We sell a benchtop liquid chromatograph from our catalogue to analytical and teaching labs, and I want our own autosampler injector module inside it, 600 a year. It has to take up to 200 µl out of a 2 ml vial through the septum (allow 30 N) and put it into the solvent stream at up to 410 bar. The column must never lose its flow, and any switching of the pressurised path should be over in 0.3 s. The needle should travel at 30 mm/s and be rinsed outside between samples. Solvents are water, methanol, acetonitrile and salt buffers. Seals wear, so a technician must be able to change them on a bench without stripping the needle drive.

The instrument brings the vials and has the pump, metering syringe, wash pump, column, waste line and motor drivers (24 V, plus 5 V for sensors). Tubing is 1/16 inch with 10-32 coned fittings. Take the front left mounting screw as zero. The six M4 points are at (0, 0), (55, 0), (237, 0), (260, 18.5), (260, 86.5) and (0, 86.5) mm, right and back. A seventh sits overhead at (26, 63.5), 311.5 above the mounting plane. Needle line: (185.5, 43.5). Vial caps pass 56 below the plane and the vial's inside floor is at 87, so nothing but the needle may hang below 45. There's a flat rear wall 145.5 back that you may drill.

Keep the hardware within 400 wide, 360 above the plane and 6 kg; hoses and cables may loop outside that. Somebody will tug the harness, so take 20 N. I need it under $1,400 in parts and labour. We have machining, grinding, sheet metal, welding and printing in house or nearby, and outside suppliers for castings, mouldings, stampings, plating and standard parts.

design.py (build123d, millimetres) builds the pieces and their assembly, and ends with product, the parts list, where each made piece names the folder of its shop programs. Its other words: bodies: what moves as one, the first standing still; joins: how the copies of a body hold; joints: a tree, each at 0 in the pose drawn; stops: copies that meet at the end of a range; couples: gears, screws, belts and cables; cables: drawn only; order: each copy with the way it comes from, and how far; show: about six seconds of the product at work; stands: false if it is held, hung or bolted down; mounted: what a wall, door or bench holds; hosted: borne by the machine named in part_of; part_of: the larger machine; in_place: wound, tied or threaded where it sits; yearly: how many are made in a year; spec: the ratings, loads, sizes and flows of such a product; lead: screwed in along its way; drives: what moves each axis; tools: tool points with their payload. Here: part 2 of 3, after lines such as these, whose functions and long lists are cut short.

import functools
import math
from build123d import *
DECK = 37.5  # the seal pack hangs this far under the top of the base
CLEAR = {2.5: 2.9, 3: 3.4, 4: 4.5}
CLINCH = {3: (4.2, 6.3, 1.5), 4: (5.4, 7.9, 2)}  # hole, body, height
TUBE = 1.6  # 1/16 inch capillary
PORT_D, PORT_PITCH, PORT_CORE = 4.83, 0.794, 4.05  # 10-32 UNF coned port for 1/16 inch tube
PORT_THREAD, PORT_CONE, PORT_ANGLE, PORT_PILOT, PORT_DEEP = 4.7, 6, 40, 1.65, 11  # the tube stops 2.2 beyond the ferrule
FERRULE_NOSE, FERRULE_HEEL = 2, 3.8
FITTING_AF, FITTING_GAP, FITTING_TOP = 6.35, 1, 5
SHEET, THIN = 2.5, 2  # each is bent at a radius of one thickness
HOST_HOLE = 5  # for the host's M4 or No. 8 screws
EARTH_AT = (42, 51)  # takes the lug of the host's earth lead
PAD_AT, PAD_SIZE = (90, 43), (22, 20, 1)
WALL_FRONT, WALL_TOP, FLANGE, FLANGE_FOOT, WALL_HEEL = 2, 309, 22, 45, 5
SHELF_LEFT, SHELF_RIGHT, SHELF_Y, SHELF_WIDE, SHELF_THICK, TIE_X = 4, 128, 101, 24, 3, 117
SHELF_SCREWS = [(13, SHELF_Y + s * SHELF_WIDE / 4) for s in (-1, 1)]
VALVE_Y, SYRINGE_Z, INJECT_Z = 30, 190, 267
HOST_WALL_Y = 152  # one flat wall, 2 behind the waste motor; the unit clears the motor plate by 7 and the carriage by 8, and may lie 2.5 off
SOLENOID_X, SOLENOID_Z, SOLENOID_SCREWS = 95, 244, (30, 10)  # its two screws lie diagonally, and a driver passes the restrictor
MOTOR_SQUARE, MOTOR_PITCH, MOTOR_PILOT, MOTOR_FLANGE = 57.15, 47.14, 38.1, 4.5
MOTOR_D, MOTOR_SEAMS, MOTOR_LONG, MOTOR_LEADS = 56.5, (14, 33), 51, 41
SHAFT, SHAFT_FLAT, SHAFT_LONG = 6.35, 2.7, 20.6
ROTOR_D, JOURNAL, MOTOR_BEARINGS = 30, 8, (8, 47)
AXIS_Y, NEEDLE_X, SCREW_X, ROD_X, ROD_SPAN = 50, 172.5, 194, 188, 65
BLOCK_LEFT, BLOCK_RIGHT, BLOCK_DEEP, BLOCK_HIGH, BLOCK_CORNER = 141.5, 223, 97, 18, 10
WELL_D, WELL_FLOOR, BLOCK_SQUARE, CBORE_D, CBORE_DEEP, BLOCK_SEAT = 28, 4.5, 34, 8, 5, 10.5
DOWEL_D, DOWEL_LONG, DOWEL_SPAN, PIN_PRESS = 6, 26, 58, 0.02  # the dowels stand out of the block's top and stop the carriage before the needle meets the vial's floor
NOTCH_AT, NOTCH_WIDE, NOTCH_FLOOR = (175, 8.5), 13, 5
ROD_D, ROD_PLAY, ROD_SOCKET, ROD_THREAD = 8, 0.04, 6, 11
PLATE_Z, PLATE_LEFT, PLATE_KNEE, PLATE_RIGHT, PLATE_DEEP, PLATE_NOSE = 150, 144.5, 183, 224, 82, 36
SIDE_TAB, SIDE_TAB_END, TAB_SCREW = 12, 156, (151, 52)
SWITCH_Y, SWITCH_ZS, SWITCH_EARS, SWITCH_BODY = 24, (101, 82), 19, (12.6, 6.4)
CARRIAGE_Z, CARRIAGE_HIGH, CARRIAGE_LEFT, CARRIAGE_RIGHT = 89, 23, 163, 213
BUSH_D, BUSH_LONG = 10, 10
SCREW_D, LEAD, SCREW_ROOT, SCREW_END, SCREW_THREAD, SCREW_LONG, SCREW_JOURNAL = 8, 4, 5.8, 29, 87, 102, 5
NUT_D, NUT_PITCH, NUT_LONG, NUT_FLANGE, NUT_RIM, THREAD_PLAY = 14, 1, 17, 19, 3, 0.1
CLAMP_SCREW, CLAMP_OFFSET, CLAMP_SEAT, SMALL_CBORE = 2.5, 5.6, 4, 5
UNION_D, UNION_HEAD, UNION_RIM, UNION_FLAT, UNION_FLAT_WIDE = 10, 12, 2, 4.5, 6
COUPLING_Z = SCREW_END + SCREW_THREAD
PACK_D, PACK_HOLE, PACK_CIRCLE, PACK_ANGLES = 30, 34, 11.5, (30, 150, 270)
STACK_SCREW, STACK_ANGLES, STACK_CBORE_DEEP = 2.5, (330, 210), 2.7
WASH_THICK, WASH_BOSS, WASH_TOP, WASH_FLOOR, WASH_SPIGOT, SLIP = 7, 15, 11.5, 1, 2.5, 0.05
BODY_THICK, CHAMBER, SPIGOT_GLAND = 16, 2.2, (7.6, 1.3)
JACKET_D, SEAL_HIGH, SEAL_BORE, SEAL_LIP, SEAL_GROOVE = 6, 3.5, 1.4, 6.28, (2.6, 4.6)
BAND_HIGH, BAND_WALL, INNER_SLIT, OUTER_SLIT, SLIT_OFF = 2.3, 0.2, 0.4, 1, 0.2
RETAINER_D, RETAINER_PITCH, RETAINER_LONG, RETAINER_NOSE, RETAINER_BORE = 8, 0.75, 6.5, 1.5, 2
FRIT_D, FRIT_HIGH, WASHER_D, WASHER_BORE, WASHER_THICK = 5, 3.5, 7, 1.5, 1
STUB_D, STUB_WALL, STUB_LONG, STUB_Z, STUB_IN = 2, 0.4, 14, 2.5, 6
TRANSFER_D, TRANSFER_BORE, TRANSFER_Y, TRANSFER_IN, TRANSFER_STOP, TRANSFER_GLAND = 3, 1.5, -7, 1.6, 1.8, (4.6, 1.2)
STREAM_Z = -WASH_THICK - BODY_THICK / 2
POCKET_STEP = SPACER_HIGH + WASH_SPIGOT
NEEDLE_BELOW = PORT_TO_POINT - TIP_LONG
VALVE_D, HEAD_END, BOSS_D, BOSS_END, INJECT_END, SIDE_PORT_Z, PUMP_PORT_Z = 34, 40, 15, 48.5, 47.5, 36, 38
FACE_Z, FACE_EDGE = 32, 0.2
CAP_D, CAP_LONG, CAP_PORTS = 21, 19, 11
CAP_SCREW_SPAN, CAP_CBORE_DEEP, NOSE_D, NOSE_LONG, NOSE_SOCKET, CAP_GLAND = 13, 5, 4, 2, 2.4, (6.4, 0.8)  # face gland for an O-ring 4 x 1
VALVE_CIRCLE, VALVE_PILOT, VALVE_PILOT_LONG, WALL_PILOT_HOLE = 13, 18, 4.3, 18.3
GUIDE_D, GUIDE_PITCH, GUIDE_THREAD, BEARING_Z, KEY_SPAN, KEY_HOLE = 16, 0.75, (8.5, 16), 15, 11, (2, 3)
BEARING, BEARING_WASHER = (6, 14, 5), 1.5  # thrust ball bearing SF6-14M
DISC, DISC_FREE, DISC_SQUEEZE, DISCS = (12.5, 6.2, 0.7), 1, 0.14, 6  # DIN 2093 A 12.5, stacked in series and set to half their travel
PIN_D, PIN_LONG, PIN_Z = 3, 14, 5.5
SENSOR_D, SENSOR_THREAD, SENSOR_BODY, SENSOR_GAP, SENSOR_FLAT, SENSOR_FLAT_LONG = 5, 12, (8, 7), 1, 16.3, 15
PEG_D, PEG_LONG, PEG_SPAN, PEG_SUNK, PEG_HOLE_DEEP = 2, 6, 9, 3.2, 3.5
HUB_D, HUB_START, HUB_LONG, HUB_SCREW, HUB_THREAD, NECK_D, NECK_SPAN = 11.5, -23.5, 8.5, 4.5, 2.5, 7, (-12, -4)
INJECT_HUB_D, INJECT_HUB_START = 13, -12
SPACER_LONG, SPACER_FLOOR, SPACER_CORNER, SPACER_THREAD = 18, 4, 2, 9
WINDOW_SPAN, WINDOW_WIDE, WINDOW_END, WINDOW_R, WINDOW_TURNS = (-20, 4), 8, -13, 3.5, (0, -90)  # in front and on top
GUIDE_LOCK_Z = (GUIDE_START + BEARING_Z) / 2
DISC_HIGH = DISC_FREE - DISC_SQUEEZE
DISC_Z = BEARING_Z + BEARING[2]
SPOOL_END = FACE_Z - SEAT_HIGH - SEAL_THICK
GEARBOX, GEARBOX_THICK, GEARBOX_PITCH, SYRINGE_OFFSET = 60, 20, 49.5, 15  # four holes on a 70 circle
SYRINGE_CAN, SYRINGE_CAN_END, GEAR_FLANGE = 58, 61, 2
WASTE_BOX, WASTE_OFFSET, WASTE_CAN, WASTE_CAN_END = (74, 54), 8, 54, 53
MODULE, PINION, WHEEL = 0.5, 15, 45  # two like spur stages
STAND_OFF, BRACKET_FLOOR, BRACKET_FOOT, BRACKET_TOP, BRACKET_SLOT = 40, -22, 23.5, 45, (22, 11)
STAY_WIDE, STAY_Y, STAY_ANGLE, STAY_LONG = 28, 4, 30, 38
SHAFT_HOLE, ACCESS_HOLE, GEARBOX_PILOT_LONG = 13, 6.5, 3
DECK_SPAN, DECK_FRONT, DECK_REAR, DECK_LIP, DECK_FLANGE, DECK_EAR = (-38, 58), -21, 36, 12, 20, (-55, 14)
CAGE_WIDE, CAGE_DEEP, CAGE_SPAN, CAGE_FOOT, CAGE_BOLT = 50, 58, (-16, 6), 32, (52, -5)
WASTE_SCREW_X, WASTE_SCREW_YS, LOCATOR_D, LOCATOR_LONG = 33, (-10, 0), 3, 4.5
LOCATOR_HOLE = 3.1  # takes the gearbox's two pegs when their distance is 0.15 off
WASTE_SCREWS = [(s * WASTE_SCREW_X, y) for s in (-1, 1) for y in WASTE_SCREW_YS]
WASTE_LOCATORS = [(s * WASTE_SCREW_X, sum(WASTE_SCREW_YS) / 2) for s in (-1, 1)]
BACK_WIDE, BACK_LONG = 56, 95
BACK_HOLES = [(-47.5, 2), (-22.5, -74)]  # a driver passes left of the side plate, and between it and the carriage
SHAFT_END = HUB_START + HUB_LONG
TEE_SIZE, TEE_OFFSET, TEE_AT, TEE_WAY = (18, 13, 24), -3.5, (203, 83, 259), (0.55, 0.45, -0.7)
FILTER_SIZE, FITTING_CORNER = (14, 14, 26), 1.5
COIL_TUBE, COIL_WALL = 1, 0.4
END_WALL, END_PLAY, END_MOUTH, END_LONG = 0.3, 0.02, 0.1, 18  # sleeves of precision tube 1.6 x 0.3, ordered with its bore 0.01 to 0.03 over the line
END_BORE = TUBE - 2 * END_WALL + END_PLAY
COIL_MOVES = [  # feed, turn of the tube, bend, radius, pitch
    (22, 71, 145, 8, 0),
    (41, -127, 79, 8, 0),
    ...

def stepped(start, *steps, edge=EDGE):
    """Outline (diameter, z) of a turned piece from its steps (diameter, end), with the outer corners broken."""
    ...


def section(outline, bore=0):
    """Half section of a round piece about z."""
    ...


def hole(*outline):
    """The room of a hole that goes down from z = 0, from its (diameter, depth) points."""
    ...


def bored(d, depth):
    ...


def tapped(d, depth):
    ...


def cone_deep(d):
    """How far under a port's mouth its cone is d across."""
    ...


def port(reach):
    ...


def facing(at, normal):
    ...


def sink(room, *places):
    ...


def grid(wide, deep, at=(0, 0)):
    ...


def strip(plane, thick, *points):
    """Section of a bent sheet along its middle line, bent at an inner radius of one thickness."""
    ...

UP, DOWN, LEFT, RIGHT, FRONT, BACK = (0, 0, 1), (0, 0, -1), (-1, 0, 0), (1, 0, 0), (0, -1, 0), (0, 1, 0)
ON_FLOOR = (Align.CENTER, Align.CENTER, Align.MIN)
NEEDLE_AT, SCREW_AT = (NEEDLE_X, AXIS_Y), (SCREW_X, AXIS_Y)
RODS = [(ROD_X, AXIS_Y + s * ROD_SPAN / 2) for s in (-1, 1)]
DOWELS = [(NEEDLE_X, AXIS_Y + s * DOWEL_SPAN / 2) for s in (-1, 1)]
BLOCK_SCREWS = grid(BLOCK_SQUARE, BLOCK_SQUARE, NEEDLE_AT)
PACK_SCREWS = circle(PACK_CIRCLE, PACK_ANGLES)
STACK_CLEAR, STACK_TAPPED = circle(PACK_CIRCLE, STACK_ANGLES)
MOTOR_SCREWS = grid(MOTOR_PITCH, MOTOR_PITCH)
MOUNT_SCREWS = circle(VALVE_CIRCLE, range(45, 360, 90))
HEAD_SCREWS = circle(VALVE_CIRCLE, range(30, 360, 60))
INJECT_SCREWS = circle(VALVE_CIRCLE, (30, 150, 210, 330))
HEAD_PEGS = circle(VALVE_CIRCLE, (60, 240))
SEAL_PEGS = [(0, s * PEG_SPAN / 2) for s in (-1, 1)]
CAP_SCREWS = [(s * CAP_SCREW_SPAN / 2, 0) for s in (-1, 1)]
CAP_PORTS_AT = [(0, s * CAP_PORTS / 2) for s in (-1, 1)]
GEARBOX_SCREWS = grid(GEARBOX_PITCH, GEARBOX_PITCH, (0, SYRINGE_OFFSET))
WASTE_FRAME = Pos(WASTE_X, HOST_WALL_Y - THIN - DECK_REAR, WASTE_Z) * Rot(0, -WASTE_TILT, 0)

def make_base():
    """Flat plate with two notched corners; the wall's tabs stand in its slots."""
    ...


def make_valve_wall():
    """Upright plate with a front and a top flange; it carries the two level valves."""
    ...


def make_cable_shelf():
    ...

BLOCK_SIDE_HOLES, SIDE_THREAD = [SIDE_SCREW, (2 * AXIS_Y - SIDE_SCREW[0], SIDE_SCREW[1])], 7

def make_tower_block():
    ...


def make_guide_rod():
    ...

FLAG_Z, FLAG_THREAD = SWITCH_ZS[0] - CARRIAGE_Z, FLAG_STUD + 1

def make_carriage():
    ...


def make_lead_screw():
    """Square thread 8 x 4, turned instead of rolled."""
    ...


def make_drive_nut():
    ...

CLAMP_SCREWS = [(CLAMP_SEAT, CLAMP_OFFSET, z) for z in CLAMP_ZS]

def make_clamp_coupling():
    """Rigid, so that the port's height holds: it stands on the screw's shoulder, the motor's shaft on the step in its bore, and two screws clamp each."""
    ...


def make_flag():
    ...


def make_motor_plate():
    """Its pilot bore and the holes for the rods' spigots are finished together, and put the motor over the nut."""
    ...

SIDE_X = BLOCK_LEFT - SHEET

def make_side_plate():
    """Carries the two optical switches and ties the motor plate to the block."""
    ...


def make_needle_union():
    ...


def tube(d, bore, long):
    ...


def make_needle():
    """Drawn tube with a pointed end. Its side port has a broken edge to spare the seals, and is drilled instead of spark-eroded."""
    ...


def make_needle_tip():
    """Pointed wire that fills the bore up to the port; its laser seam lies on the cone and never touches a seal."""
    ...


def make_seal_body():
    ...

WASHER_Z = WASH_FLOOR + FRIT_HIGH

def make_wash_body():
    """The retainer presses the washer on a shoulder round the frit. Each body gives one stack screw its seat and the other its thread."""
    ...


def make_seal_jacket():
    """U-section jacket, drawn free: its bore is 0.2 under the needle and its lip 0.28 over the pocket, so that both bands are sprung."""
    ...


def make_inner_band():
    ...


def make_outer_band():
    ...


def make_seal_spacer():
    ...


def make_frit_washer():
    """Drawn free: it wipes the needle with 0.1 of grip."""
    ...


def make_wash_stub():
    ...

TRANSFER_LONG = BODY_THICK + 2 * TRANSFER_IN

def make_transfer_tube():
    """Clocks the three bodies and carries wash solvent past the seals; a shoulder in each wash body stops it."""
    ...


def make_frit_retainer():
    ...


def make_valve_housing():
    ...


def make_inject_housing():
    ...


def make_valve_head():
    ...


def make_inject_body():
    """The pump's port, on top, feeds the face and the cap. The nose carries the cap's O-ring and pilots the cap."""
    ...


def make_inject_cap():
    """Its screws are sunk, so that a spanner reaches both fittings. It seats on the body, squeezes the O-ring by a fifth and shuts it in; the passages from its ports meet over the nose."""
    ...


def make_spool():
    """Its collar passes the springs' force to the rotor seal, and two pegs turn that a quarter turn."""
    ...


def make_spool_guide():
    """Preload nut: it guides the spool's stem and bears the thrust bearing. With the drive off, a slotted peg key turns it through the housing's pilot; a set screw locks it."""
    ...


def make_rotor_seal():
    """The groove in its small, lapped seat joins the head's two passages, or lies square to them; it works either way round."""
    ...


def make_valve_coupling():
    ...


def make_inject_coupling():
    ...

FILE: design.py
def make_motor_spacer():
    """Between the inject motor's flange (z = 0) and the wall."""
    with BuildPart() as spacer:
        Box(MOTOR_SQUARE, MOTOR_SQUARE, SPACER_LONG, align=ON_FLOOR)
        fillet(spacer.edges().filter_by(Axis.Z), SPACER_CORNER)
        sink(bored(MOTOR_PILOT + 0.1, SPACER_LONG - SPACER_FLOOR), facing((0, 0, 0), DOWN))
        sink(tapped(4, SPACER_THREAD), *[facing((x, y, 0), DOWN) for x, y in MOTOR_SCREWS])
        for d, places in ((VALVE_PILOT, [(0, 0)]), (CLEAR[3], MOUNT_SCREWS)):
            with Locations(*places):
                Hole(d / 2)
        with BuildSketch(*[Plane(Rot(0, 0, turn) * Plane.YZ.offset(WINDOW_END).location) for turn in WINDOW_TURNS]):
            with Locations((sum(WINDOW_SPAN) / 2, SPACER_LONG)):
                RectangleRounded(WINDOW_SPAN[1] - WINDOW_SPAN[0], 2 * WINDOW_WIDE, WINDOW_R)
        extrude(amount=-MOTOR_SQUARE / 2, mode=Mode.SUBTRACT)
    return spacer.part


def make_valve_bracket():
    """Slotted frame, its stay welded to its foot, that stands the syringe gearmotor off the wall; x = 0 at the wall, on the valve's axis. The pilot holes for valve and gearbox are reamed in line."""
    leg, foot, floor = THIN / 2 - STAND_OFF, -THIN / 2, BRACKET_FLOOR + THIN / 2
    knee = BRACKET_TOP - 2 * THIN
    lead = 1.5 * THIN * math.tan(math.radians(45 + STAY_ANGLE / 2))
    stay = [(leg + r * math.cos(math.radians(STAY_ANGLE)), knee + lead - r * math.sin(math.radians(STAY_ANGLE))) for r in (0, lead + STAY_LONG)]
    with BuildPart() as bracket:
        extrude(strip(Plane.XZ.offset(GEARBOX / 2), THIN, (leg, BRACKET_TOP + 1), (leg, floor), (foot, floor), (foot, BRACKET_FOOT)), GEARBOX, dir=BACK)
        with BuildSketch(Plane.YZ.offset(-STAND_OFF)):
            with Locations((STAY_Y, knee + THIN)):
                Rectangle(STAY_WIDE + 2 * THIN, 4 * THIN, mode=Mode.ADD)
            for d, places in ((SHAFT_HOLE, [(0, 0)]), (ACCESS_HOLE, MOUNT_SCREWS), (CLEAR[4], GEARBOX_SCREWS)):
                with Locations(*places):
                    Circle(d / 2)
        extrude(amount=THIN, mode=Mode.SUBTRACT)
        extrude(strip(Plane.XZ.offset(STAY_WIDE / 2 - STAY_Y), THIN, (leg, knee - 2 * THIN), *stay), STAY_WIDE, dir=BACK)
        with BuildSketch(Plane.YZ):
            Circle(VALVE_PILOT / 2)
            with Locations(*MOUNT_SCREWS):
                Circle(CLEAR[3] / 2)
        extrude(amount=-THIN, mode=Mode.SUBTRACT)
        with BuildSketch(Plane.XY.offset(BRACKET_FLOOR)):
            with Locations((-STAND_OFF / 2, 0)):
                SlotOverall(*BRACKET_SLOT)
        extrude(amount=THIN, mode=Mode.SUBTRACT)
    return bracket.part


def make_waste_deck():
    """Lipped deck under the waste gearmotor; its back plate is screwed to the host."""
    mid, (left, right), heel, ear = THIN / 2, DECK_SPAN, -3 * THIN, DECK_SPAN[0] - THIN
    with BuildPart() as deck:
        extrude(strip(Plane.YZ.offset(left), THIN, (DECK_FRONT + mid, -DECK_LIP), (DECK_FRONT + mid, -mid), (DECK_REAR + mid, -mid), (DECK_REAR + mid, -DECK_FLANGE)), right - left, dir=RIGHT)
        with BuildSketch(Plane.XZ.offset(-DECK_REAR)):
            Polygon((DECK_EAR[0], DECK_EAR[1]), (DECK_EAR[0], -DECK_FLANGE), (-BACK_WIDE / 2, -DECK_FLANGE), (-BACK_WIDE / 2, -BACK_LONG), (BACK_WIDE / 2, -BACK_LONG), (BACK_WIDE / 2, heel), (ear, heel), (ear, DECK_EAR[1]), align=None)
        extrude(amount=-THIN)
        for d, places in ((SHAFT_HOLE, [(0, 0)]), (CLEAR[3], [*WASTE_SCREWS, *WASTE_LOCATORS]), (CLEAR[4], [CAGE_BOLT])):
            sink(hole((d, 0), (d, THIN)), *places)
        sink(hole((HOST_HOLE, 0), (HOST_HOLE, THIN)), *[facing((x, DECK_REAR + THIN, z), BACK) for x, z in BACK_HOLES])
    return deck.part


def make_waste_cage():
    """Hat section that hangs the waste valve under the deck. The holes for the valve's pilot and the gearbox's two locating pegs are reamed in one jig."""
    leg, top, foot = (CAGE_WIDE - THIN) / 2, -1.5 * THIN, THIN / 2 - CAGE_DEEP
    with BuildPart() as cage:
        extrude(strip(Plane.XZ.offset(-CAGE_SPAN[0]), THIN, (DECK_SPAN[0], top), (-leg, top), (-leg, foot), (leg, foot), (leg, top), (DECK_SPAN[1], top)), CAGE_SPAN[1] - CAGE_SPAN[0], dir=BACK)
        with BuildSketch(Plane.XY.offset(-CAGE_DEEP)):
            RectangleRounded(CAGE_FOOT, CAGE_FOOT, 3)
        extrude(amount=THIN)
        for d, places, z in ((VALVE_PILOT, [(0, 0)], THIN - CAGE_DEEP), (CLEAR[3], MOUNT_SCREWS, THIN - CAGE_DEEP), (LOCATOR_HOLE, WASTE_LOCATORS, -THIN), (CLEAR[3], WASTE_SCREWS, -THIN), (CLEAR[4], [CAGE_BOLT], -THIN)):
            sink(hole((d, 0), (d, THIN)), *[(x, y, z) for x, y in places])
    return cage.part


# ---- Lines
def fitting_block(size, x):
    """A length of bar with a port at each end, in line."""
    with BuildPart() as block:
        Box(*size)
        chamfer(block.edges().filter_by(Axis.Z), FITTING_CORNER)
        sink(port(size[2] / 2), (x, 0, size[2] / 2), facing((x, 0, -size[2] / 2), DOWN))
    return block.part


def make_line_union():
    return fitting_block(FILTER_SIZE, 0)


def make_sample_tee():
    with BuildPart() as tee:
        add(fitting_block(TEE_SIZE, TEE_OFFSET))
        sink(port(TEE_SIZE[0] / 2 - TEE_OFFSET), facing((TEE_SIZE[0] / 2, 0, 0), RIGHT))
    return tee.part


@functools.cache
def coil_path():
    """Middle line of the restrictor, which starts at the origin along +x and first bends mostly toward +y."""
    at, way, toward, edges = Vector(), Vector(RIGHT), Vector(DOWN), []
    for feed, turn, angle, radius, pitch in COIL_MOVES:
        edges.append(Edge.make_line(at, at + way * feed))
        at, toward = at + way * feed, toward.rotate(Axis((0, 0, 0), way), turn)
        if not angle:
            continue
        spin = Axis((0, 0, 0), way.cross(toward))
        plane = Plane(at + toward * radius, x_dir=-toward, z_dir=spin.direction)
        if pitch:
            edges += [plane * Pos(0, 0, k * pitch) * Edge.make_helix(pitch, pitch * min(angle / 360 - k, 1), radius) for k in range(math.ceil(angle / 360))]
        else:
            edges.append(Edge.make_circle(radius, plane, 0, angle))
        at, way, toward = edges[-1] @ 1, way.rotate(spin, angle), toward.rotate(spin, angle)
    return edges


def make_restrictor_coil():
    with BuildPart() as coil:
        with BuildSketch(Plane.YZ):
            Circle(COIL_TUBE / 2)
            Circle(COIL_TUBE / 2 - COIL_WALL, mode=Mode.SUBTRACT)
        sweep(path=Wire(coil_path()))
    return coil.part


def make_coil_sleeve():
    """Brings the ends of the 1 mm lines (restrictor, seal pack feed, sample loop) up to 1/16 inch for the fittings. It is welded at the flush tips, inside the port, where nothing bends; the line leaves its broken mouth hard-drawn."""
    with BuildPart() as sleeve:
        add(tube(TUBE, END_BORE, END_LONG))
        sink(hole((END_BORE + 2 * END_MOUTH, 0), (END_BORE, END_MOUTH)), (0, 0, END_LONG))
    return sleeve.part


# ---- Bought: size 23 stepper; the flange's face is z = 0, the shaft points to +z, the leads leave at +y. Its two 608 bearings are captive and take the needle's thrust
def motor_shaft(end, flat):
    """Cuts the flat for a set screw at the end of a shaft."""
    with Locations((SHAFT_FLAT, 0, end)):
        Box(SHAFT, SHAFT, flat, align=(Align.MIN, Align.CENTER, Align.MAX), mode=Mode.SUBTRACT)


def make_stepper_front():
    with BuildPart() as bell:
        revolve(section([(MOTOR_D - 1, -MOTOR_SEAMS[0]), (MOTOR_D, 0.5 - MOTOR_SEAMS[0]), (MOTOR_D, 0), (MOTOR_PILOT, 0), (MOTOR_PILOT, 1.6)], 12), Axis.Z)
        with BuildSketch():
            RectangleRounded(MOTOR_SQUARE, MOTOR_SQUARE, 4)
            Circle(20, mode=Mode.SUBTRACT)
            with Locations(*MOTOR_SCREWS):
                Circle(2.55, mode=Mode.SUBTRACT)
        extrude(amount=-MOTOR_FLANGE)
        sink(hole((51, 0), (51, 6), (22, 6), (22, MOTOR_SEAMS[0] - MOTOR_BEARINGS[0] + 7)), facing((0, 0, -MOTOR_SEAMS[0]), DOWN))
    return bell.part


def stator_slots():
    with BuildSketch() as slots:
        Circle(24.5)
        Circle(17, mode=Mode.SUBTRACT)
        with PolarLocations(20, 8):
            Rectangle(12, 6, mode=Mode.SUBTRACT)
    return slots.sketch


def make_stepper_stator():
    with BuildPart() as stator:
        revolve(section(stepped(-MOTOR_SEAMS[1], (MOTOR_D, -MOTOR_SEAMS[0]), edge=0.4), ROTOR_D + 0.3), Axis.Z)
        extrude(stator_slots(), -MOTOR_LONG, mode=Mode.SUBTRACT)
    return stator.part


def make_stepper_windings():
    with BuildPart() as windings:
        extrude(Pos(0, 0, -MOTOR_SEAMS[0]) * stator_slots(), MOTOR_SEAMS[0] - MOTOR_SEAMS[1])
        with Locations((0, 0, -MOTOR_SEAMS[0]), (0, 0, -MOTOR_SEAMS[1] - 4)):
            add(tube(49, 34, 4))
    return windings.part


def make_stepper_rear():
    with BuildPart() as bell:
        revolve(section(stepped(-MOTOR_LONG, (MOTOR_D, -MOTOR_SEAMS[1]), edge=0.5)), Axis.Z)
        sink(hole((51, 0), (51, 7), (22, 7), (22, MOTOR_BEARINGS[1] - MOTOR_SEAMS[1]), (12, MOTOR_BEARINGS[1] - MOTOR_SEAMS[1]), (12, MOTOR_BEARINGS[1] - MOTOR_SEAMS[1] + 1)), (0, 0, -MOTOR_SEAMS[1]))
        sink(hole((8, 0), (8, 6)), facing((0, MOTOR_D / 2, -MOTOR_LEADS), BACK))
    return bell.part


def make_stepper_bearing():
    with BuildPart() as bearing:
        revolve(section([(11, 0), (11, 0.5), (19, 0.5), (19, 0), (22, 0), (22, 7), (19, 7), (19, 6.5), (11, 6.5), (11, 7)], JOURNAL + 0.06), Axis.Z)
    return bearing.part


def make_stepper_rotor():
    front, rear = -MOTOR_BEARINGS[0] - 0.05, 7.05 - MOTOR_BEARINGS[1]
    with BuildPart() as rotor:
        revolve(section(stepped(-MOTOR_BEARINGS[1], (JOURNAL, rear), (10.5, -MOTOR_SEAMS[1]), (ROTOR_D, -MOTOR_SEAMS[0]), (10.5, front), (JOURNAL, -1), (SHAFT, SHAFT_LONG))), Axis.Z)
        motor_shaft(SHAFT_LONG, 16)
    return rotor.part


def lead_grommet(d):
    """Oval grommet on a motor's side, about +y, with its neck in the shell."""
    with BuildPart() as grommet:
        with BuildSketch(Plane.XZ.offset(-d / 2 - 1.5)):
            SlotOverall(18, 11, rotation=90)
        extrude(amount=4)
        Cylinder(d / 2, 30, mode=Mode.SUBTRACT)
        with Locations(facing((0, d / 2 + 1.5, 0), FRONT)):
            Cylinder(4, 3.5, align=ON_FLOOR)
            Cylinder(2.75, 3.5, align=ON_FLOOR, mode=Mode.SUBTRACT)
    return grommet.part


def make_stepper_grommet():
    return lead_grommet(MOTOR_D)


# ---- Bought: stepper gearmotors; the mounting face is z = 0, the output points to +z, the motor lies off toward +y
STAGE = MODULE * (PINION + WHEEL) / 2
GEAR_FLOOR, LOW_GEARS, HIGH_GEARS, IDLER_PIN, CAN_ROTOR = -4, (-13, -4.6), (-18.5, -13.6), 3, 22


def gear(teeth):
    """Involute spur gear with a tooth on +x."""
    pitch, base, tip, root = (MODULE * teeth / 2 * f + a * MODULE for f, a in ((1, 0), (math.cos(math.radians(20)), 0), (1, 1), (1, -1.25)))
    involute = lambda r: math.tan(math.acos(min(base / r, 1))) - math.acos(min(base / r, 1))
    half = lambda r: (math.pi * MODULE / 4 - 0.025) / pitch + involute(pitch) - involute(r)
    low = max(base, root)
    flank = [(r, half(r)) for r in sorted({root, low, (low + pitch) / 2, pitch, (pitch + tip) / 2, tip})]
    tooth = [(r, -a) for r, a in flank] + flank[::-1]
    with BuildSketch() as outline:
        Polygon(*[(r * math.cos(a + k * math.tau / teeth), r * math.sin(a + k * math.tau / teeth)) for k in range(teeth) for r, a in tooth], align=None)
    return outline.sketch


def toothed(teeth, span, angle):
    extrude(Pos(0, 0, span[0]) * Rot(0, 0, angle) * gear(teeth), span[1] - span[0], dir=UP)


def idler_at(offset):
    return (math.sqrt(STAGE**2 - offset**2 / 4), offset / 2)


def mesh_angle(offset):
    return math.degrees(math.asin(offset / 2 / STAGE))


def gear_case(wide, deep, offset, corner):
    with BuildPart() as case:
        with BuildSketch():
            with Locations((0, offset)):
                RectangleRounded(wide, deep, corner)
        extrude(amount=-GEARBOX_THICK)
        with BuildSketch(Plane.XY.offset(GEAR_FLOOR)):
            with Locations((0, 0), (0, offset), idler_at(offset)):
                Circle(MODULE * WHEEL / 2 + 1.5)
            with Locations((0, offset)):
                Circle(min(wide, deep) / 2 - 2)
        extrude(amount=-GEARBOX_THICK, mode=Mode.SUBTRACT)
        with Locations((*idler_at(offset), -GEARBOX_THICK)):
            Cylinder(IDLER_PIN / 2, GEARBOX_THICK, align=ON_FLOOR)
        with Locations((*idler_at(offset), -GEARBOX_THICK)):
            Cylinder(IDLER_PIN, GEARBOX_THICK + HIGH_GEARS[0] - 0.1, align=ON_FLOOR)
        Hole(5)
    return case.part


def make_syringe_gearbox():
    with BuildPart() as case:
        add(gear_case(GEARBOX, GEARBOX, SYRINGE_OFFSET, 5))
        revolve(section(stepped(-1, (SHAFT_HOLE - SLIP, GEARBOX_PILOT_LONG))), Axis.Z)
        Hole(5)
        with Locations(*GEARBOX_SCREWS):
            Hole(CLEAR[4] / 2)
    return case.part


def make_waste_gearbox():
    with BuildPart() as case:
        add(gear_case(*WASTE_BOX, WASTE_OFFSET, 3))
        sink(hole((3, 0), (3, 8)), *WASTE_SCREWS)
        with Locations(*[(x, y, -1) for x, y in WASTE_LOCATORS]):
            add(dowel(LOCATOR_D - SLIP, LOCATOR_LONG + 1))
    return case.part


def make_output_bush():
    return tube(10, SHAFT + 0.06, 0.4 - GEAR_FLOOR)


def can(d, end, seam):
    """Drawn motor shell on the gearbox's back, with a sleeve bearing at each end."""
    back = -GEARBOX_THICK - GEAR_FLANGE
    with BuildPart() as shell:
        revolve(section([(d - 3, -end), (d, 1.5 - end), (d, seam - end - 0.4), (d - 0.8, seam - end), (d, seam - end + 0.4), (d, -GEARBOX_THICK)]), Axis.Z)
        with Locations((0, 0, 3 - end)):
            Cylinder(d / 2 - 1.5, end + back - 3, align=ON_FLOOR, mode=Mode.SUBTRACT)
        sink(hole((4.06, 0), (4.06, end - GEARBOX_THICK - 0.8)), (0, 0, -GEARBOX_THICK))
    return shell.part


SYRINGE_LEADS, WASTE_LEADS = -33, -36


def make_syringe_motor():
    with BuildPart() as motor:
        add(can(SYRINGE_CAN, SYRINGE_CAN_END, 8))
        with BuildSketch(Plane.XY.offset(-GEARBOX_THICK)):
            RectangleRounded(GEARBOX, GEARBOX, 5)
            Circle(20, mode=Mode.SUBTRACT)
            with GridLocations(GEARBOX_PITCH, GEARBOX_PITCH, 2, 2):
                Circle(CLEAR[4] / 2, mode=Mode.SUBTRACT)
        extrude(amount=-GEAR_FLANGE)
        sink(hole((8, 0), (8, 2)), facing((0, SYRINGE_CAN / 2, SYRINGE_LEADS), BACK))
    return motor.part


def make_waste_motor():
    with BuildPart() as motor:
        add(can(WASTE_CAN, WASTE_CAN_END, 7))
        with BuildSketch(Plane.XY.offset(-GEARBOX_THICK)):
            with Locations((-3, 0)):
                RectangleRounded(WASTE_BOX[0] + 6, WASTE_BOX[1] + 2, 3)
            Circle(20, mode=Mode.SUBTRACT)
        extrude(amount=-GEAR_FLANGE)
        sink(hole((8, 0), (8, 2)), facing((0, -WASTE_CAN / 2, WASTE_LEADS), FRONT))
    return motor.part


def make_syringe_grommet():
    return lead_grommet(SYRINGE_CAN)


def make_waste_grommet():
    return lead_grommet(WASTE_CAN)


def can_stator(d, end):
    """Two stacked coils in claw-pole cups."""
    low, high = 4 - end, -GEARBOX_THICK - GEAR_FLANGE - 1
    with BuildPart() as stator:
        revolve(section([(d - 3, low), (d - 3, low + 2), (d - 6, low + 2), (d - 6, high - 2), (d - 3, high - 2), (d - 3, high)], CAN_ROTOR + 0.6), Axis.Z)
    return stator.part


def make_syringe_stator():
    return can_stator(SYRINGE_CAN, SYRINGE_CAN_END)


def make_waste_stator():
    return can_stator(WASTE_CAN, WASTE_CAN_END)


def can_rotor(end, offset):
    with BuildPart() as rotor:
        top = -GEARBOX_THICK - GEAR_FLANGE
        revolve(section(stepped(1 - end, (4, 3.1 - end), (8, 5 - end), (CAN_ROTOR, top - 2), (8, top - 0.1), (4, HIGH_GEARS[0]), edge=0)), Axis.Z)
        toothed(PINION, HIGH_GEARS, -mesh_angle(offset))
    return rotor.part


def make_syringe_rotor():
    return can_rotor(SYRINGE_CAN_END, SYRINGE_OFFSET)


def make_waste_rotor():
    return can_rotor(WASTE_CAN_END, WASTE_OFFSET)


def idler(offset):
    with BuildPart() as cluster:
        toothed(WHEEL, HIGH_GEARS, 180 - mesh_angle(offset) + 180 / WHEEL)
        toothed(PINION, (HIGH_GEARS[1], GEAR_FLOOR - 0.1), 180 + mesh_angle(offset))
        Hole(IDLER_PIN / 2 + 0.03)
    return cluster.part


def make_syringe_idler():
    return idler(SYRINGE_OFFSET)


def make_waste_idler():
    return idler(WASTE_OFFSET)


def output(long, offset):
    """Output wheel and shaft, drawn with the valve shut."""
    with BuildPart() as shaft:
        revolve(section(stepped(LOW_GEARS[0], (SHAFT, 0.1), (9, 0.9), (SHAFT, long), edge=0.2)), Axis.Z)
        toothed(WHEEL, LOW_GEARS, mesh_angle(offset) + 180 / WHEEL - 90)
        motor_shaft(long, 9)
    return shaft.part


def make_syringe_output():
    return output(STAND_OFF + SHEET + SHAFT_END, SYRINGE_OFFSET)


def make_waste_output():
    return output(CAGE_DEEP + SHAFT_END, WASTE_OFFSET)


# ---- Bought: sensors, solenoid, fittings, plugs
def make_slotted_switch():
    """Slotted optical switch with leads; its flange lies on z = 0 and the slot runs along y."""
    wide, thick = SWITCH_BODY
    with BuildPart() as switch:
        with BuildSketch():
            SlotOverall(SWITCH_EARS + thick, thick)
            with GridLocations(SWITCH_EARS, 0, 2, 1):
                Circle(1.45, mode=Mode.SUBTRACT)
        extrude(amount=2.5)
        with Locations((0, 0, -6.5)):
            Box(wide, thick, 17.5, align=ON_FLOOR)
        with Locations((0, 0, 3)):
            Box(3.6, thick, 10, align=ON_FLOOR, mode=Mode.SUBTRACT)
    return switch.part


def make_valve_sensor():
    """Reflective optical switch in an M5 barrel, its face on z = 0; its nut keeps the gap as set."""
    with BuildPart() as sensor:
        revolve(section(stepped(0, (SENSOR_D, SENSOR_THREAD), (SENSOR_BODY[0], SENSOR_THREAD + SENSOR_BODY[1]))), Axis.Z)
    return sensor.part


SOLENOID_BASE, SOLENOID_BARBS, BARB_LONG = (38, 23, 18), (-8, 8), 5
SOLENOID_HOLES = [(s * SOLENOID_SCREWS[0] / 2, -SOLENOID_BASE[1] / 2, (SOLENOID_BASE[2] + s * SOLENOID_SCREWS[1]) / 2) for s in (-1, 1)]


def make_wash_solenoid():
    with BuildPart() as valve:
        Box(*SOLENOID_BASE, align=ON_FLOOR)
        fillet(valve.edges().filter_by(Axis.Z), 2)
        with Locations((0, 0, SOLENOID_BASE[2])):
            Cylinder(11.5, 26, align=ON_FLOOR)
        fillet(valve.edges().group_by(Axis.Z)[-1], 2)
        with Locations(*[(x, 0, -BARB_LONG) for x in SOLENOID_BARBS]):
            add(tube(2.4, 1.2, BARB_LONG))
        sink(hole((CLEAR[3], 0), (CLEAR[3], SOLENOID_BASE[1])), *[facing(at, FRONT) for at in SOLENOID_HOLES])
    return valve.part


def make_fitting():
    """10-32 compression screw, z = 0 at the port's mouth; screw and ferrule are drawn as one."""
    with BuildPart() as fitting:
        revolve(section([(FERRULE_NOSE, -cone_deep(FERRULE_NOSE)), (FERRULE_HEEL, -cone_deep(FERRULE_HEEL)), (FERRULE_HEEL, -4), (PORT_D, -3.6), (PORT_D, FITTING_GAP)]), Axis.Z)
        with BuildSketch(Plane.XY.offset(FITTING_GAP)):
            RegularPolygon(FITTING_AF / 2, 6, major_radius=False)
        extrude(amount=FITTING_TOP - FITTING_GAP)
        Hole(TUBE / 2)
    return fitting.part


def make_column_fitting():
    """Finger-tight 10-32 fitting on the column line; nut and ferrule are drawn as one."""
    with BuildPart() as fitting:
        revolve(section([(2, -9), (4, -5), (PORT_D, -5), *stepped(-5, (PORT_D, 3), (10, 11), edge=0.8)[2:]], TUBE), Axis.Z)
    return fitting.part


def make_disc_spring():
    """Drawn as fitted, its outer edge on z = 0."""
    outside, inside, thick = DISC
    with BuildPart() as disc:
        with BuildSketch(Plane.XZ):
            Polygon((outside / 2, 0), (outside / 2, thick), (inside / 2, DISC_HIGH), (inside / 2, DISC_HIGH - thick), align=None)
        revolve(axis=Axis.Z)
    return disc.part


def make_bearing_housing_washer():
    """The thrust bearing's fixed washer; balls and cage are drawn as a ring on it."""
    bore, outside, high = BEARING
    with BuildPart() as washer:
        add(tube(outside, bore + 0.2, BEARING_WASHER))
        add(tube(outside - 2, bore + 2, high - BEARING_WASHER))
    return washer.part


def make_bearing_shaft_washer():
    return tube(BEARING[1] - 0.2, BEARING[0], BEARING_WASHER)


def make_frit():
    return tube(FRIT_D, TUBE + 0.05, FRIT_HIGH)


def plug(ways, rows, pitch, long):
    """Keyed crimp housing; the wires enter at z = 0 and it mates toward +z."""
    wide, thick = ways * pitch + 1.5, rows * pitch + 1.5
    with BuildPart() as housing:
        Box(wide, thick, long, align=ON_FLOOR)
        with Locations((0, -thick / 2, long / 2)):
            Box(pitch, 2, long / 2, align=ON_FLOOR)
        with BuildSketch(Plane.XY.offset(long)):
            with GridLocations(pitch, pitch, ways, rows):
                Rectangle(pitch * 0.6, pitch * 0.6)
        extrude(amount=-long / 2, mode=Mode.SUBTRACT)
    return housing.part


def make_inject_plug():
    return plug(4, 2, 2.54, 14)


def make_syringe_plug():
    return plug(8, 1, 2.54, 14)


def make_waste_plug():
    return plug(6, 2, 2.54, 14)


def make_needle_plug():
    ways, pitch, long = 10, 3.96, 18
    with BuildPart() as housing:
        add(plug(ways, 1, pitch, long))
        with BuildSketch():  # ribs between the ways
            with GridLocations(pitch, pitch + 1.5, ways + 1, 2):
                Rectangle(1, 2)
        extrude(amount=long / 2)
    return housing.part


def make_switch_plug():
    return plug(4, 2, 2, 10)


def cable_tie(outline):
    with BuildPart() as tie:
        with BuildSketch():
            add(offset(outline, 1, mode=Mode.PRIVATE))
            add(outline, mode=Mode.SUBTRACT)
            with Locations((0, outline.bounding_box().max.Y + 2.5)):
                Rectangle(5, 4)
        extrude(amount=1.8, both=True)
    return tie.part


BUNDLE_D, CLIP_CABLE, CLIP_AT, TIE_CABLE, TIE_AT = 13, 6.5, (-42.5, 124.5, 388), 7, (132, 103, 297)
NEEDLE_CABLE, NEEDLE_TIE_AT = 8, (280, 80, 335)


def make_shelf_tie():
    with BuildSketch() as loop:
        Polygon((-SHELF_WIDE / 2, SHELF_THICK), (-SHELF_WIDE / 2, -BUNDLE_D - 2), (SHELF_WIDE / 2, -BUNDLE_D - 2), (SHELF_WIDE / 2, SHELF_THICK), align=None)
        fillet(loop.vertices().group_by(Axis.Y)[0], BUNDLE_D / 2)
    return cable_tie(loop.sketch)


def round_tie(d):
    with BuildSketch() as loop:
        Circle(d / 2)
    return cable_tie(loop.sketch)


def make_sleeve_tie():
    return round_tie(TIE_CABLE)


def make_needle_sleeve_tie():
    return round_tie(NEEDLE_CABLE)


def make_cable_clip():
    """Nylon clip on the syringe motor's sleeve, which runs along z; its foot sticks to the host."""
    with BuildPart() as clip:
        with BuildSketch():
            Circle(CLIP_CABLE / 2 + 1)
            Circle(CLIP_CABLE / 2, mode=Mode.SUBTRACT)
        extrude(amount=2, both=True)
        with Locations((CLIP_CABLE / 2 + 0.5, 0, 0)):
            Box(2, 19, 22, align=(Align.MIN, Align.CENTER, Align.CENTER))
    return clip.part


def make_foam_pad():
    with BuildPart() as pad:
        Box(*PAD_SIZE, align=ON_FLOOR)
    return pad.part


# ---- Bought: standard parts
def screw(d, long, head, recess):
    with BuildPart() as body:
        revolve(section([(0.77 * d, -long), (d, 0.12 * d - long), (d, 0), *head]), Axis.Z)
        extrude(Pos(0, 0, head[-1][1]) * recess, -0.5 * d, mode=Mode.SUBTRACT)
    return body.part


def key_socket(af):
    with BuildSketch() as socket:
        RegularPolygon(af / 2, 6, major_radius=False)
    return socket.sketch


def cap_screw(d, long):
    head = {2.5: 4.5, 3: 5.5, 4: 7}[d]
    return screw(d, long, [(head, 0), (head, 0.9 * d), (0.9 * head, d)], key_socket({2.5: 2, 3: 2.5, 4: 3}[d]))


def pan_screw(d, long):
    head, high = {2.5: (5, 2.1), 3: (5.6, 2.4), 4: (8, 3.1)}[d]
    with BuildSketch() as cross:
        Rectangle(d, 0.25 * d)
        Rectangle(0.25 * d, d)
    return screw(d, long, [(head, 0), (head, 0.45 * high), (0.85 * head, 0.8 * high), (0.6 * head, high)], cross.sketch)


def button_screw(long):
    return screw(4, long, [(7.6, 0), (7.6, 0.35), (6.9, 0.9), (5.4, 1.7), (3.1, 2.2)], key_socket(2.5))


def set_screw(d, long):
    return screw(d, long, [(d - 0.4, 0)], key_socket(d / 2))


SET_SCREW_NYLON_D = 3  # thread, major diameter
SET_SCREW_NYLON_L = 8  # length with the tip
SET_SCREW_NYLON_PITCH = 0.5  # thread pitch, coarse
SET_SCREW_NYLON_KEY = 1.5  # hexagon socket, across flats
SET_SCREW_NYLON_SOCKET = 1.8  # socket depth
SET_SCREW_NYLON_TIP = 1.5  # tip diameter
SET_SCREW_NYLON_OUT = 0.75  # how far the tip stands out
SET_SCREW_NYLON_IN = 0.8  # how deep the tip sits in the screw


def make_set_screw_nylon_screw():
    up = (Align.CENTER, Align.CENTER, Align.MIN)
    with BuildPart() as screw:
        with Locations((0, 0, SET_SCREW_NYLON_OUT)):
            Cylinder(SET_SCREW_NYLON_D / 2, SET_SCREW_NYLON_L - SET_SCREW_NYLON_OUT, align=up)
        chamfer(screw.edges().filter_by(GeomType.CIRCLE), 0.6 * SET_SCREW_NYLON_PITCH)
        with Locations((0, 0, SET_SCREW_NYLON_OUT)):
            Cylinder(SET_SCREW_NYLON_TIP / 2, SET_SCREW_NYLON_IN, align=up, mode=Mode.SUBTRACT)
        with BuildSketch(Plane.XY.offset(SET_SCREW_NYLON_L)):
            RegularPolygon(SET_SCREW_NYLON_KEY / 2, 6, major_radius=False)
        extrude(amount=-SET_SCREW_NYLON_SOCKET, mode=Mode.SUBTRACT)
    return screw.part


def make_set_screw_nylon_tip():
    with BuildPart() as tip:
        Cylinder(SET_SCREW_NYLON_TIP / 2, SET_SCREW_NYLON_OUT + SET_SCREW_NYLON_IN, align=(Align.CENTER, Align.CENTER, Align.MIN))
        chamfer(tip.edges().sort_by(Axis.Z)[0], 0.08 * SET_SCREW_NYLON_TIP)
    return tip.part

def make_guide_bush():
    """Wrapped bush, sold oversize for an H7 seat; its joint lies at -y."""
    with BuildPart() as bush:
        revolve(section(stepped(0, (BUSH_D, BUSH_LONG), edge=0.2), ROD_D), Axis.Z)
        with Locations((0, -BUSH_D / 2, 0)):
            Box(0.2, BUSH_D, BUSH_LONG, align=ON_FLOOR, mode=Mode.SUBTRACT)
    return bush.part


def lock_nut():
    with BuildPart() as body:
        extrude(key_socket(7), 3.2)
        revolve(section([(6.6, 3.2), (6.6, 4.5), (5.6, 5)]), Axis.Z)
        Hole(2)
    return body.part


def make_sensor_nut():
    with BuildPart() as body:
        extrude(key_socket(8), 2.5)
        Hole(SENSOR_D / 2)
    return body.part


def clinch_nut(d):
    shank, outside, high = CLINCH[d]
    with BuildPart() as body:
        revolve(section([(shank, -0.9), (shank, 0), (outside, 0), (outside, high)], d), Axis.Z)
    return body.part


def dowel(d, long):
    with BuildPart() as pin:
        revolve(section(stepped(0, (d, long), edge=d / 10)), Axis.Z)
    return pin.part


def o_ring(bore, cord):
    with BuildPart() as ring:
        Torus((bore + cord) / 2, cord / 2)
    return ring.part


# ---- Places
def along_x(x, z):
    return Plane((x, VALVE_Y, DECK + z), x_dir=BACK, z_dir=RIGHT).location


HOME = Pos(0, 0, DECK)
FLIP = Rot(0, 180, 0)
WASTE = HOME * WASTE_FRAME
VALVES = [along_x(SHEET, INJECT_Z), along_x(SHEET, SYRINGE_Z), WASTE * Pos(0, 0, -CAGE_DEEP) * FLIP]  # inject, syringe, waste
HEADS = [valve * Rot(0, 0, turn) for valve, turn in zip(VALVES, (180, 0, 180))]
SPOOLS = [valve * Rot(0, 0, turn) for valve, turn in zip(VALVES, (0, 90, 90))]  # open, shut, shut
CAP_PLACE = VALVES[0] * Pos(0, 0, INJECT_END)
STEPPERS = [Plane((*SCREW_AT, DECK + PLATE_Z + SHEET), x_dir=FRONT, z_dir=DOWN).location, along_x(-SPACER_LONG, INJECT_Z)]  # needle, inject
SYRINGE_DRIVE, WASTE_DRIVE = along_x(-STAND_OFF, SYRINGE_Z), WASTE * FLIP
SYRINGE_MOTOR, WASTE_MOTOR = SYRINGE_DRIVE * Pos(0, SYRINGE_OFFSET), WASTE_DRIVE * Pos(0, WASTE_OFFSET)
PACK = HOME * Pos(*NEEDLE_AT, STREAM_Z)
PACK_SIDES = [PACK, PACK * FLIP]  # upper, lower
WASH = [side * Pos(0, 0, BODY_THICK / 2) for side in PACK_SIDES]
SEALS = [place * Pos(0, 0, -POCKET_STEP) * FLIP for place in WASH]
CARRIAGE = HOME * Pos(0, 0, CARRIAGE_Z)
SCREW_LINE = HOME * Pos(*SCREW_AT) * Rot(0, 0, -90)
SWITCHES = [Plane((BLOCK_LEFT, SWITCH_Y, DECK + z), x_dir=BACK, z_dir=RIGHT).location for z in SWITCH_ZS]
SOLENOID = HOME * Pos(SOLENOID_X, HOST_WALL_Y - SOLENOID_BASE[1] / 2, SOLENOID_Z)
COIL = Pos((CAP_PLACE * Pos(*CAP_PORTS_AT[0], CAP_LONG - PORT_DEEP)).position)
LINE_UNION = COIL * facing(coil_path()[-1] @ 1, coil_path()[-1] % 1) * Pos(0, 0, FILTER_SIZE[2] / 2 - PORT_DEEP)
TEE = HOME * Plane(TEE_AT, x_dir=Vector(TEE_WAY).cross(Vector(TEE_WAY).cross(Vector(UP))), z_dir=TEE_WAY).location
PORTS = {
    "needle": CARRIAGE * facing((*NEEDLE_AT, 0), DOWN),
    "loop": CARRIAGE * Pos(*NEEDLE_AT, CARRIAGE_HIGH),
    "pack out": PACK * facing((PACK_D / 2, 0, 0), RIGHT),
    "pack in": PACK * facing((-PACK_D / 2, 0, 0), LEFT),
    **{f"{name} side": head * facing((VALVE_D / 2, 0, SIDE_PORT_Z), RIGHT) for name, head in zip(("inject", "syringe", "waste"), HEADS)},
    "syringe end": HEADS[1] * Pos(0, 0, BOSS_END),
    "waste end": HEADS[2] * Pos(0, 0, BOSS_END),
    "restrictor": CAP_PLACE * Pos(*CAP_PORTS_AT[0], CAP_LONG),
    "pump": HEADS[0] * facing((0, -VALVE_D / 2, PUMP_PORT_Z), FRONT),
    "union in": LINE_UNION * facing((0, 0, -FILTER_SIZE[2] / 2), DOWN),
    "union out": LINE_UNION * Pos(0, 0, FILTER_SIZE[2] / 2),
    "tee top": TEE * facing((TEE_OFFSET, 0, -TEE_SIZE[2] / 2), DOWN),
    "tee foot": TEE * Pos(TEE_OFFSET, 0, TEE_SIZE[2] / 2),
    "tee side": TEE * facing((TEE_SIZE[0] / 2, 0, 0), RIGHT),
    "transducer": CAP_PLACE * Pos(*CAP_PORTS_AT[1], CAP_LONG),
}
SLEEVED = ("restrictor", "union in", "union out", "pack in", "tee foot", "loop")
SENSORS = [valve * facing((PIN_LONG / 2 + SENSOR_GAP, 0, PIN_Z), RIGHT) for valve in VALVES]
GUIDE_LOCKS = [valve * facing((GUIDE_D / 2, 0, GUIDE_LOCK_Z), RIGHT) for valve in VALVES]
SCREW_SETS = [INJECT_SCREWS, HEAD_SCREWS, HEAD_SCREWS]
PUMP_END = HOME * facing((88, 12, 304), (-1, 0, 0.2))
COLUMN_END = HOME * facing((76, 142, 443), (0.65, 0, -0.75))


def lying(at, angle):
    """A plug that lies flat and points so many degrees from upright toward +x."""
    return HOME * Pos(at) * Rot(0, angle, 0)


PLUGS = {"inject": lying((72, 128, 401), -98), "syringe": lying((-27, 115, 419), 76), "waste": lying((97, 114, 264), 180), "needle": lying((223, 95, 359), 192), "switch": lying((137, 14, -10), 90), "sensor": lying((114, 116, 276), 180)}

if __name__ == "__main__":
    fitting, front, stator, windings, rear, rotor = make_fitting(), make_stepper_front(), make_stepper_stator(), make_stepper_windings(), make_stepper_rear(), make_stepper_rotor()
    motor_bearing, grommet, rod, bush, switch = make_stepper_bearing(), make_stepper_grommet(), make_guide_rod(), make_guide_bush(), make_slotted_switch()
    wash_body, jacket, inner_band, outer_band, retainer = make_wash_body(), make_seal_jacket(), make_inner_band(), make_outer_band(), make_frit_retainer()
    housing, head, spool, guide, disc, seal, coupling = make_valve_housing(), make_valve_head(), make_spool(), make_spool_guide(), make_disc_spring(), make_rotor_seal(), make_valve_coupling()
    clinch, head_screw, m3x8, m3_pan, peg = clinch_nut(4), cap_screw(3, 16), cap_screw(3, 8), pan_screw(3, 8), dowel(PEG_D, PEG_LONG)
    assembly = Compound(children=[
        HOME * make_base(),  # Base-1
        HOME * make_valve_wall(),  # Valve wall-1
        HOME * Pos(0, 0, WALL_TOP) * make_cable_shelf(),  # Cable shelf-1
        *[HOME * Pos(x, y, WALL_TOP + SHELF_THICK) * pan_screw(4, 8) for x, y in SHELF_SCREWS],  # Shelf screw
        HOME * Plane((TIE_X, SHELF_Y, WALL_TOP), x_dir=BACK, z_dir=RIGHT).location * make_shelf_tie(),  # Cable tie-1
        HOME * Pos(*EARTH_AT, 0) * button_screw(6),  # Earth screw-1
        HOME * Pos(*PAD_AT, 0) * Rot(0, 0, -12) * make_foam_pad(),  # Foam pad-1
        *[HOME * facing((x, y, -SHEET), DOWN) * clinch for x, y in [*BLOCK_SCREWS, NOTCH_AT, EARTH_AT]],  # Clinch nut
        *[HOME * facing((x, y, WALL_TOP - SHEET), DOWN) * clinch for x, y in SHELF_SCREWS],  # Clinch nut
        *[HOME * facing((x, y, PLATE_Z), DOWN) * clinch for x, y in grid(MOTOR_PITCH, MOTOR_PITCH, SCREW_AT)],  # Clinch nut
        HOME * facing((*TAB_SCREW, PLATE_Z), DOWN) * clinch_nut(3),  # Small clinch nut-1
        HOME * make_tower_block(),  # Tower block-1
        *[HOME * Pos(x, y, -SHEET) * dowel(DOWEL_D, DOWEL_LONG) for x, y in DOWELS],  # Dowel
        *[HOME * Pos(x, y, BLOCK_SEAT) * cap_screw(4, 16) for x, y in BLOCK_SCREWS],  # Block screw
        HOME * Pos(*NOTCH_AT, NOTCH_FLOOR) * button_screw(10),  # Notch screw-1
        *[HOME * Pos(x, y, BLOCK_HIGH - ROD_SOCKET) * rod for x, y in RODS],  # Guide rod
        *[HOME * facing((x, y, CBORE_DEEP), DOWN) * cap_screw(4, 16) for x, y in RODS],  # Rod foot screw
        *[HOME * Pos(x, y, PLATE_Z + SHEET) * button_screw(10) for x, y in RODS],  # Rod head screw
        HOME * Pos(0, 0, PLATE_Z) * make_motor_plate(),  # Motor plate-1
        HOME * make_side_plate(),  # Side plate-1
        *[HOME * facing((SIDE_X, y, z), LEFT) * m3_pan for y, z in BLOCK_SIDE_HOLES],  # Pan screw
        HOME * Pos(*TAB_SCREW, PLATE_Z + 2 * SHEET) * m3_pan,  # Pan screw-3
        *[place * switch for place in SWITCHES],  # Needle switch
        *[place * Pos(s * SWITCH_EARS / 2, 0, 2.5) * pan_screw(2.5, 5) for place in SWITCHES for s in (-1, 1)],  # Switch screw
        CARRIAGE * make_carriage(),  # Carriage-1
        *[CARRIAGE * Pos(x, y, z) * bush for z in (0, CARRIAGE_HIGH - BUSH_LONG) for x, y in RODS],  # Guide bush
        SCREW_LINE * Pos(0, 0, CARRIAGE_Z + CARRIAGE_HIGH) * make_drive_nut(),  # Drive nut-1
        CARRIAGE * facing((CARRIAGE_LEFT, SWITCH_Y, FLAG_Z), LEFT) * make_flag(),  # Flag-1
        CARRIAGE * Pos(*NEEDLE_AT) * make_needle_union(),  # Needle union-1
        CARRIAGE * facing((NEEDLE_X - UNION_FLAT - 5, AXIS_Y, FLAG_Z), LEFT) * set_screw(4, 5),  # Union set screw-1
        CARRIAGE * facing((SCREW_X + NUT_D / 2 + 10, AXIS_Y, FLAG_Z), RIGHT) * set_screw(4, 10),  # Nut set screw-1
        PACK * Pos(0, 0, -NEEDLE_BELOW) * make_needle(),  # Needle-1
        PACK * Pos(0, 0, -NEEDLE_BELOW) * make_needle_tip(),  # Needle tip-1
        SCREW_LINE * Pos(0, 0, SCREW_END) * make_lead_screw(),  # Lead screw-1
        SCREW_LINE * Pos(0, 0, COUPLING_Z) * make_clamp_coupling(),  # Clamp coupling-1
        *[SCREW_LINE * Pos(0, 0, COUPLING_Z) * facing(at, RIGHT) * cap_screw(CLAMP_SCREW, 10) for at in CLAMP_SCREWS],  # Clamp screw
        *[place * front for place in STEPPERS],  # Stepper front
        *[place * stator for place in STEPPERS],  # Stepper stator
        *[place * windings for place in STEPPERS],  # Stepper windings
        *[place * rear for place in STEPPERS],  # Stepper rear
        *[place * rotor for place in STEPPERS],  # Stepper rotor
        *[place * Pos(0, 0, -z) * motor_bearing for place in STEPPERS for z in MOTOR_BEARINGS],  # Stepper bearing
        *[place * Pos(0, 0, -MOTOR_LEADS) * grommet for place in STEPPERS],  # Stepper grommet
        *[STEPPERS[0] * facing((x, y, -MOTOR_FLANGE), DOWN) * cap_screw(4, 10) for x, y in MOTOR_SCREWS],  # Needle motor screw
        *[STEPPERS[1] * facing((x, y, -MOTOR_FLANGE), DOWN) * button_screw(12) for x, y in MOTOR_SCREWS],  # Inject motor screw
        PACK * make_seal_body(),  # Seal body-1
        *[place * wash_body for place in WASH],  # Wash body
        *[place * jacket for place in SEALS],  # Seal jacket
        *[place * Pos(0, 0, SEAL_HIGH - BAND_HIGH) * inner_band for place in SEALS],  # Inner band
        *[place * Pos(0, 0, SEAL_HIGH - BAND_HIGH) * Rot(0, 0, 180) * outer_band for place in SEALS],  # Outer band
        *[place * Pos(0, 0, -POCKET_STEP) * make_seal_spacer() for place in WASH],  # Seal spacer
        *[place * Pos(0, 0, WASH_FLOOR) * make_frit() for place in WASH],  # Frit
        *[place * Pos(0, 0, WASHER_Z) * make_frit_washer() for place in WASH],  # Frit washer
        *[place * Pos(0, 0, WASHER_Z + WASHER_THICK + RETAINER_LONG) * retainer for place in WASH],  # Frit retainer
        *[place * facing((0, PACK_D / 2 - STUB_IN, STUB_Z), BACK) * make_wash_stub() for place in WASH],  # Wash stub
        PACK * Pos(0, TRANSFER_Y, -TRANSFER_LONG / 2) * make_transfer_tube(),  # Transfer tube-1
        *[place * Pos(0, TRANSFER_Y, TRANSFER_GLAND[1] / 2) * o_ring(TRANSFER_D, 1) for place in WASH],  # Wash O-ring
        *[place * Pos(0, 0, -SPIGOT_GLAND[1] / 2) * o_ring(JACKET_D, 1) for place in WASH],  # Spigot O-ring
        *[place * Pos(*STACK_CLEAR, WASH_THICK - STACK_CBORE_DEEP) * cap_screw(STACK_SCREW, 25) for place in WASH],  # Stack screw
        *[WASH[1] * Pos(x, y, WASH_THICK) * tube(7, 3.2, 0.5) for x, y in PACK_SCREWS],  # Pack washer
        *[WASH[1] * Pos(x, y, WASH_THICK + 0.5) * pan_screw(3, 35) for x, y in PACK_SCREWS],  # Pack screw
        VALVES[0] * make_inject_housing(),  # Inject housing-1
        *[place * housing for place in VALVES[1:]],  # Valve housing
        *[place * Pos(x, y, FACE_Z - PEG_SUNK) * peg for place in VALVES for x, y in HEAD_PEGS],  # Head peg
        *[place * guide for place in VALVES],  # Spool guide
        *[place * make_set_screw_nylon_screw() for place in GUIDE_LOCKS],  # Guide set screw
        *[place * make_set_screw_nylon_tip() for place in GUIDE_LOCKS],  # Guide screw tip
        *[place * Pos(0, 0, BEARING_Z) * make_bearing_housing_washer() for place in VALVES],  # Bearing housing washer
        *[place * Pos(0, 0, DISC_Z - BEARING_WASHER) * make_bearing_shaft_washer() for place in VALVES],  # Bearing shaft washer
        *[place * Pos(0, 0, DISC_Z + (k + k % 2) * DISC_HIGH) * Rot(0, 180 * (k % 2), 0) * disc for place in VALVES for k in range(DISCS)],  # Disc spring
        *[place * spool for place in SPOOLS],  # Spool
        *[place * facing((0, -PIN_LONG / 2, PIN_Z), BACK) * dowel(PIN_D, PIN_LONG) for place in SPOOLS],  # Spool pin
        *[place * Pos(x, y, SPOOL_END - PEG_SUNK) * peg for place in SPOOLS for x, y in SEAL_PEGS],  # Seal peg
        *[place * seal for place in SPOOLS],  # Rotor seal
        *[place * make_valve_sensor() for place in SENSORS],  # Valve sensor
        *[place * facing((SENSOR_FLAT, 0, PIN_Z), RIGHT) * make_sensor_nut() for place in VALVES],  # Sensor nut
        HEADS[0] * make_inject_body(),  # Inject body-1
        *[place * head for place in HEADS[1:]],  # Valve head
        *[place * Pos(x, y, HEAD_END) * head_screw for place, screws in zip(VALVES, SCREW_SETS) for x, y in screws],  # Head screw
        CAP_PLACE * Pos(0, 0, CAP_GLAND[1] / 2) * o_ring(NOSE_D, 1),  # Cap O-ring-1
        CAP_PLACE * make_inject_cap(),  # Inject cap-1
        *[CAP_PLACE * Pos(x, y, CAP_LONG - CAP_CBORE_DEEP) * cap_screw(3, 20) for x, y in CAP_SCREWS],  # Cap screw
        STEPPERS[1] * make_motor_spacer(),  # Motor spacer-1
        *[VALVES[0] * facing((x, y, -SHEET - SPACER_FLOOR), DOWN) * cap_screw(3, 12) for x, y in MOUNT_SCREWS],  # Inject valve screw
        *[VALVES[1] * facing((x, y, -SHEET - THIN), DOWN) * cap_screw(3, 10) for x, y in MOUNT_SCREWS],  # Syringe valve screw
        *[VALVES[2] * facing((x, y, -THIN), DOWN) * m3x8 for x, y in MOUNT_SCREWS],  # Waste valve screw
        SPOOLS[0] * make_inject_coupling(),  # Inject coupling-1
        *[place * coupling for place in SPOOLS[1:]],  # Valve coupling
        *[place * facing((SHAFT_FLAT + 3, 0, z + HUB_SCREW), RIGHT) * set_screw(HUB_THREAD, 3) for place, z in zip(SPOOLS, (INJECT_HUB_START, HUB_START, HUB_START))],  # Valve set screw
        HOME * Pos(0, VALVE_Y, SYRINGE_Z) * make_valve_bracket(),  # Valve bracket-1
        SYRINGE_DRIVE * make_syringe_gearbox(),  # Syringe gearbox-1
        SYRINGE_DRIVE * Pos(0, 0, GEAR_FLOOR - 0.4) * make_output_bush(),  # Syringe output bush-1
        SYRINGE_DRIVE * Rot(0, 0, 90) * make_syringe_output(),  # Syringe output-1
        SYRINGE_DRIVE * Pos(idler_at(SYRINGE_OFFSET)) * make_syringe_idler(),  # Syringe idler-1
        SYRINGE_MOTOR * make_syringe_motor(),  # Syringe motor-1
        SYRINGE_MOTOR * make_syringe_stator(),  # Syringe stator-1
        SYRINGE_MOTOR * make_syringe_rotor(),  # Syringe rotor-1
        SYRINGE_MOTOR * Pos(0, 0, SYRINGE_LEADS) * make_syringe_grommet(),  # Syringe grommet-1
        *[SYRINGE_DRIVE * facing((x, y, -GEARBOX_THICK - GEAR_FLANGE), DOWN) * button_screw(30) for x, y in GEARBOX_SCREWS],  # Gearbox bolt
        *[SYRINGE_DRIVE * Pos(x, y, THIN) * lock_nut() for x, y in GEARBOX_SCREWS],  # Nut
        WASTE * make_waste_deck(),  # Waste deck-1
        *[WASTE * facing((x, DECK_REAR, z), FRONT) * pan_screw(4, 8) for x, z in BACK_HOLES],  # Host screw
        WASTE * make_waste_cage(),  # Waste cage-1
        WASTE * Pos(CAGE_BOLT) * cap_screw(4, 10),  # Cage bolt-1
        WASTE * facing((*CAGE_BOLT, -2 * THIN), DOWN) * lock_nut(),  # Nut-5
        *[WASTE * facing((x, y, -2 * THIN), DOWN) * cap_screw(3, 10) for x, y in WASTE_SCREWS],  # Waste drive screw
        WASTE_DRIVE * make_waste_gearbox(),  # Waste gearbox-1
        WASTE_DRIVE * Pos(0, 0, GEAR_FLOOR - 0.4) * make_output_bush(),  # Waste output bush-1
        WASTE_DRIVE * Rot(0, 0, 90) * make_waste_output(),  # Waste output-1
        WASTE_DRIVE * Pos(idler_at(WASTE_OFFSET)) * make_waste_idler(),  # Waste idler-1
        WASTE_MOTOR * make_waste_motor(),  # Waste motor-1
        WASTE_MOTOR * make_waste_stator(),  # Waste stator-1
        WASTE_MOTOR * make_waste_rotor(),  # Waste rotor-1
        WASTE_MOTOR * Pos(0, 0, WASTE_LEADS) * Rot(0, 0, 180) * make_waste_grommet(),  # Waste grommet-1
        SOLENOID * make_wash_solenoid(),  # Wash solenoid-1
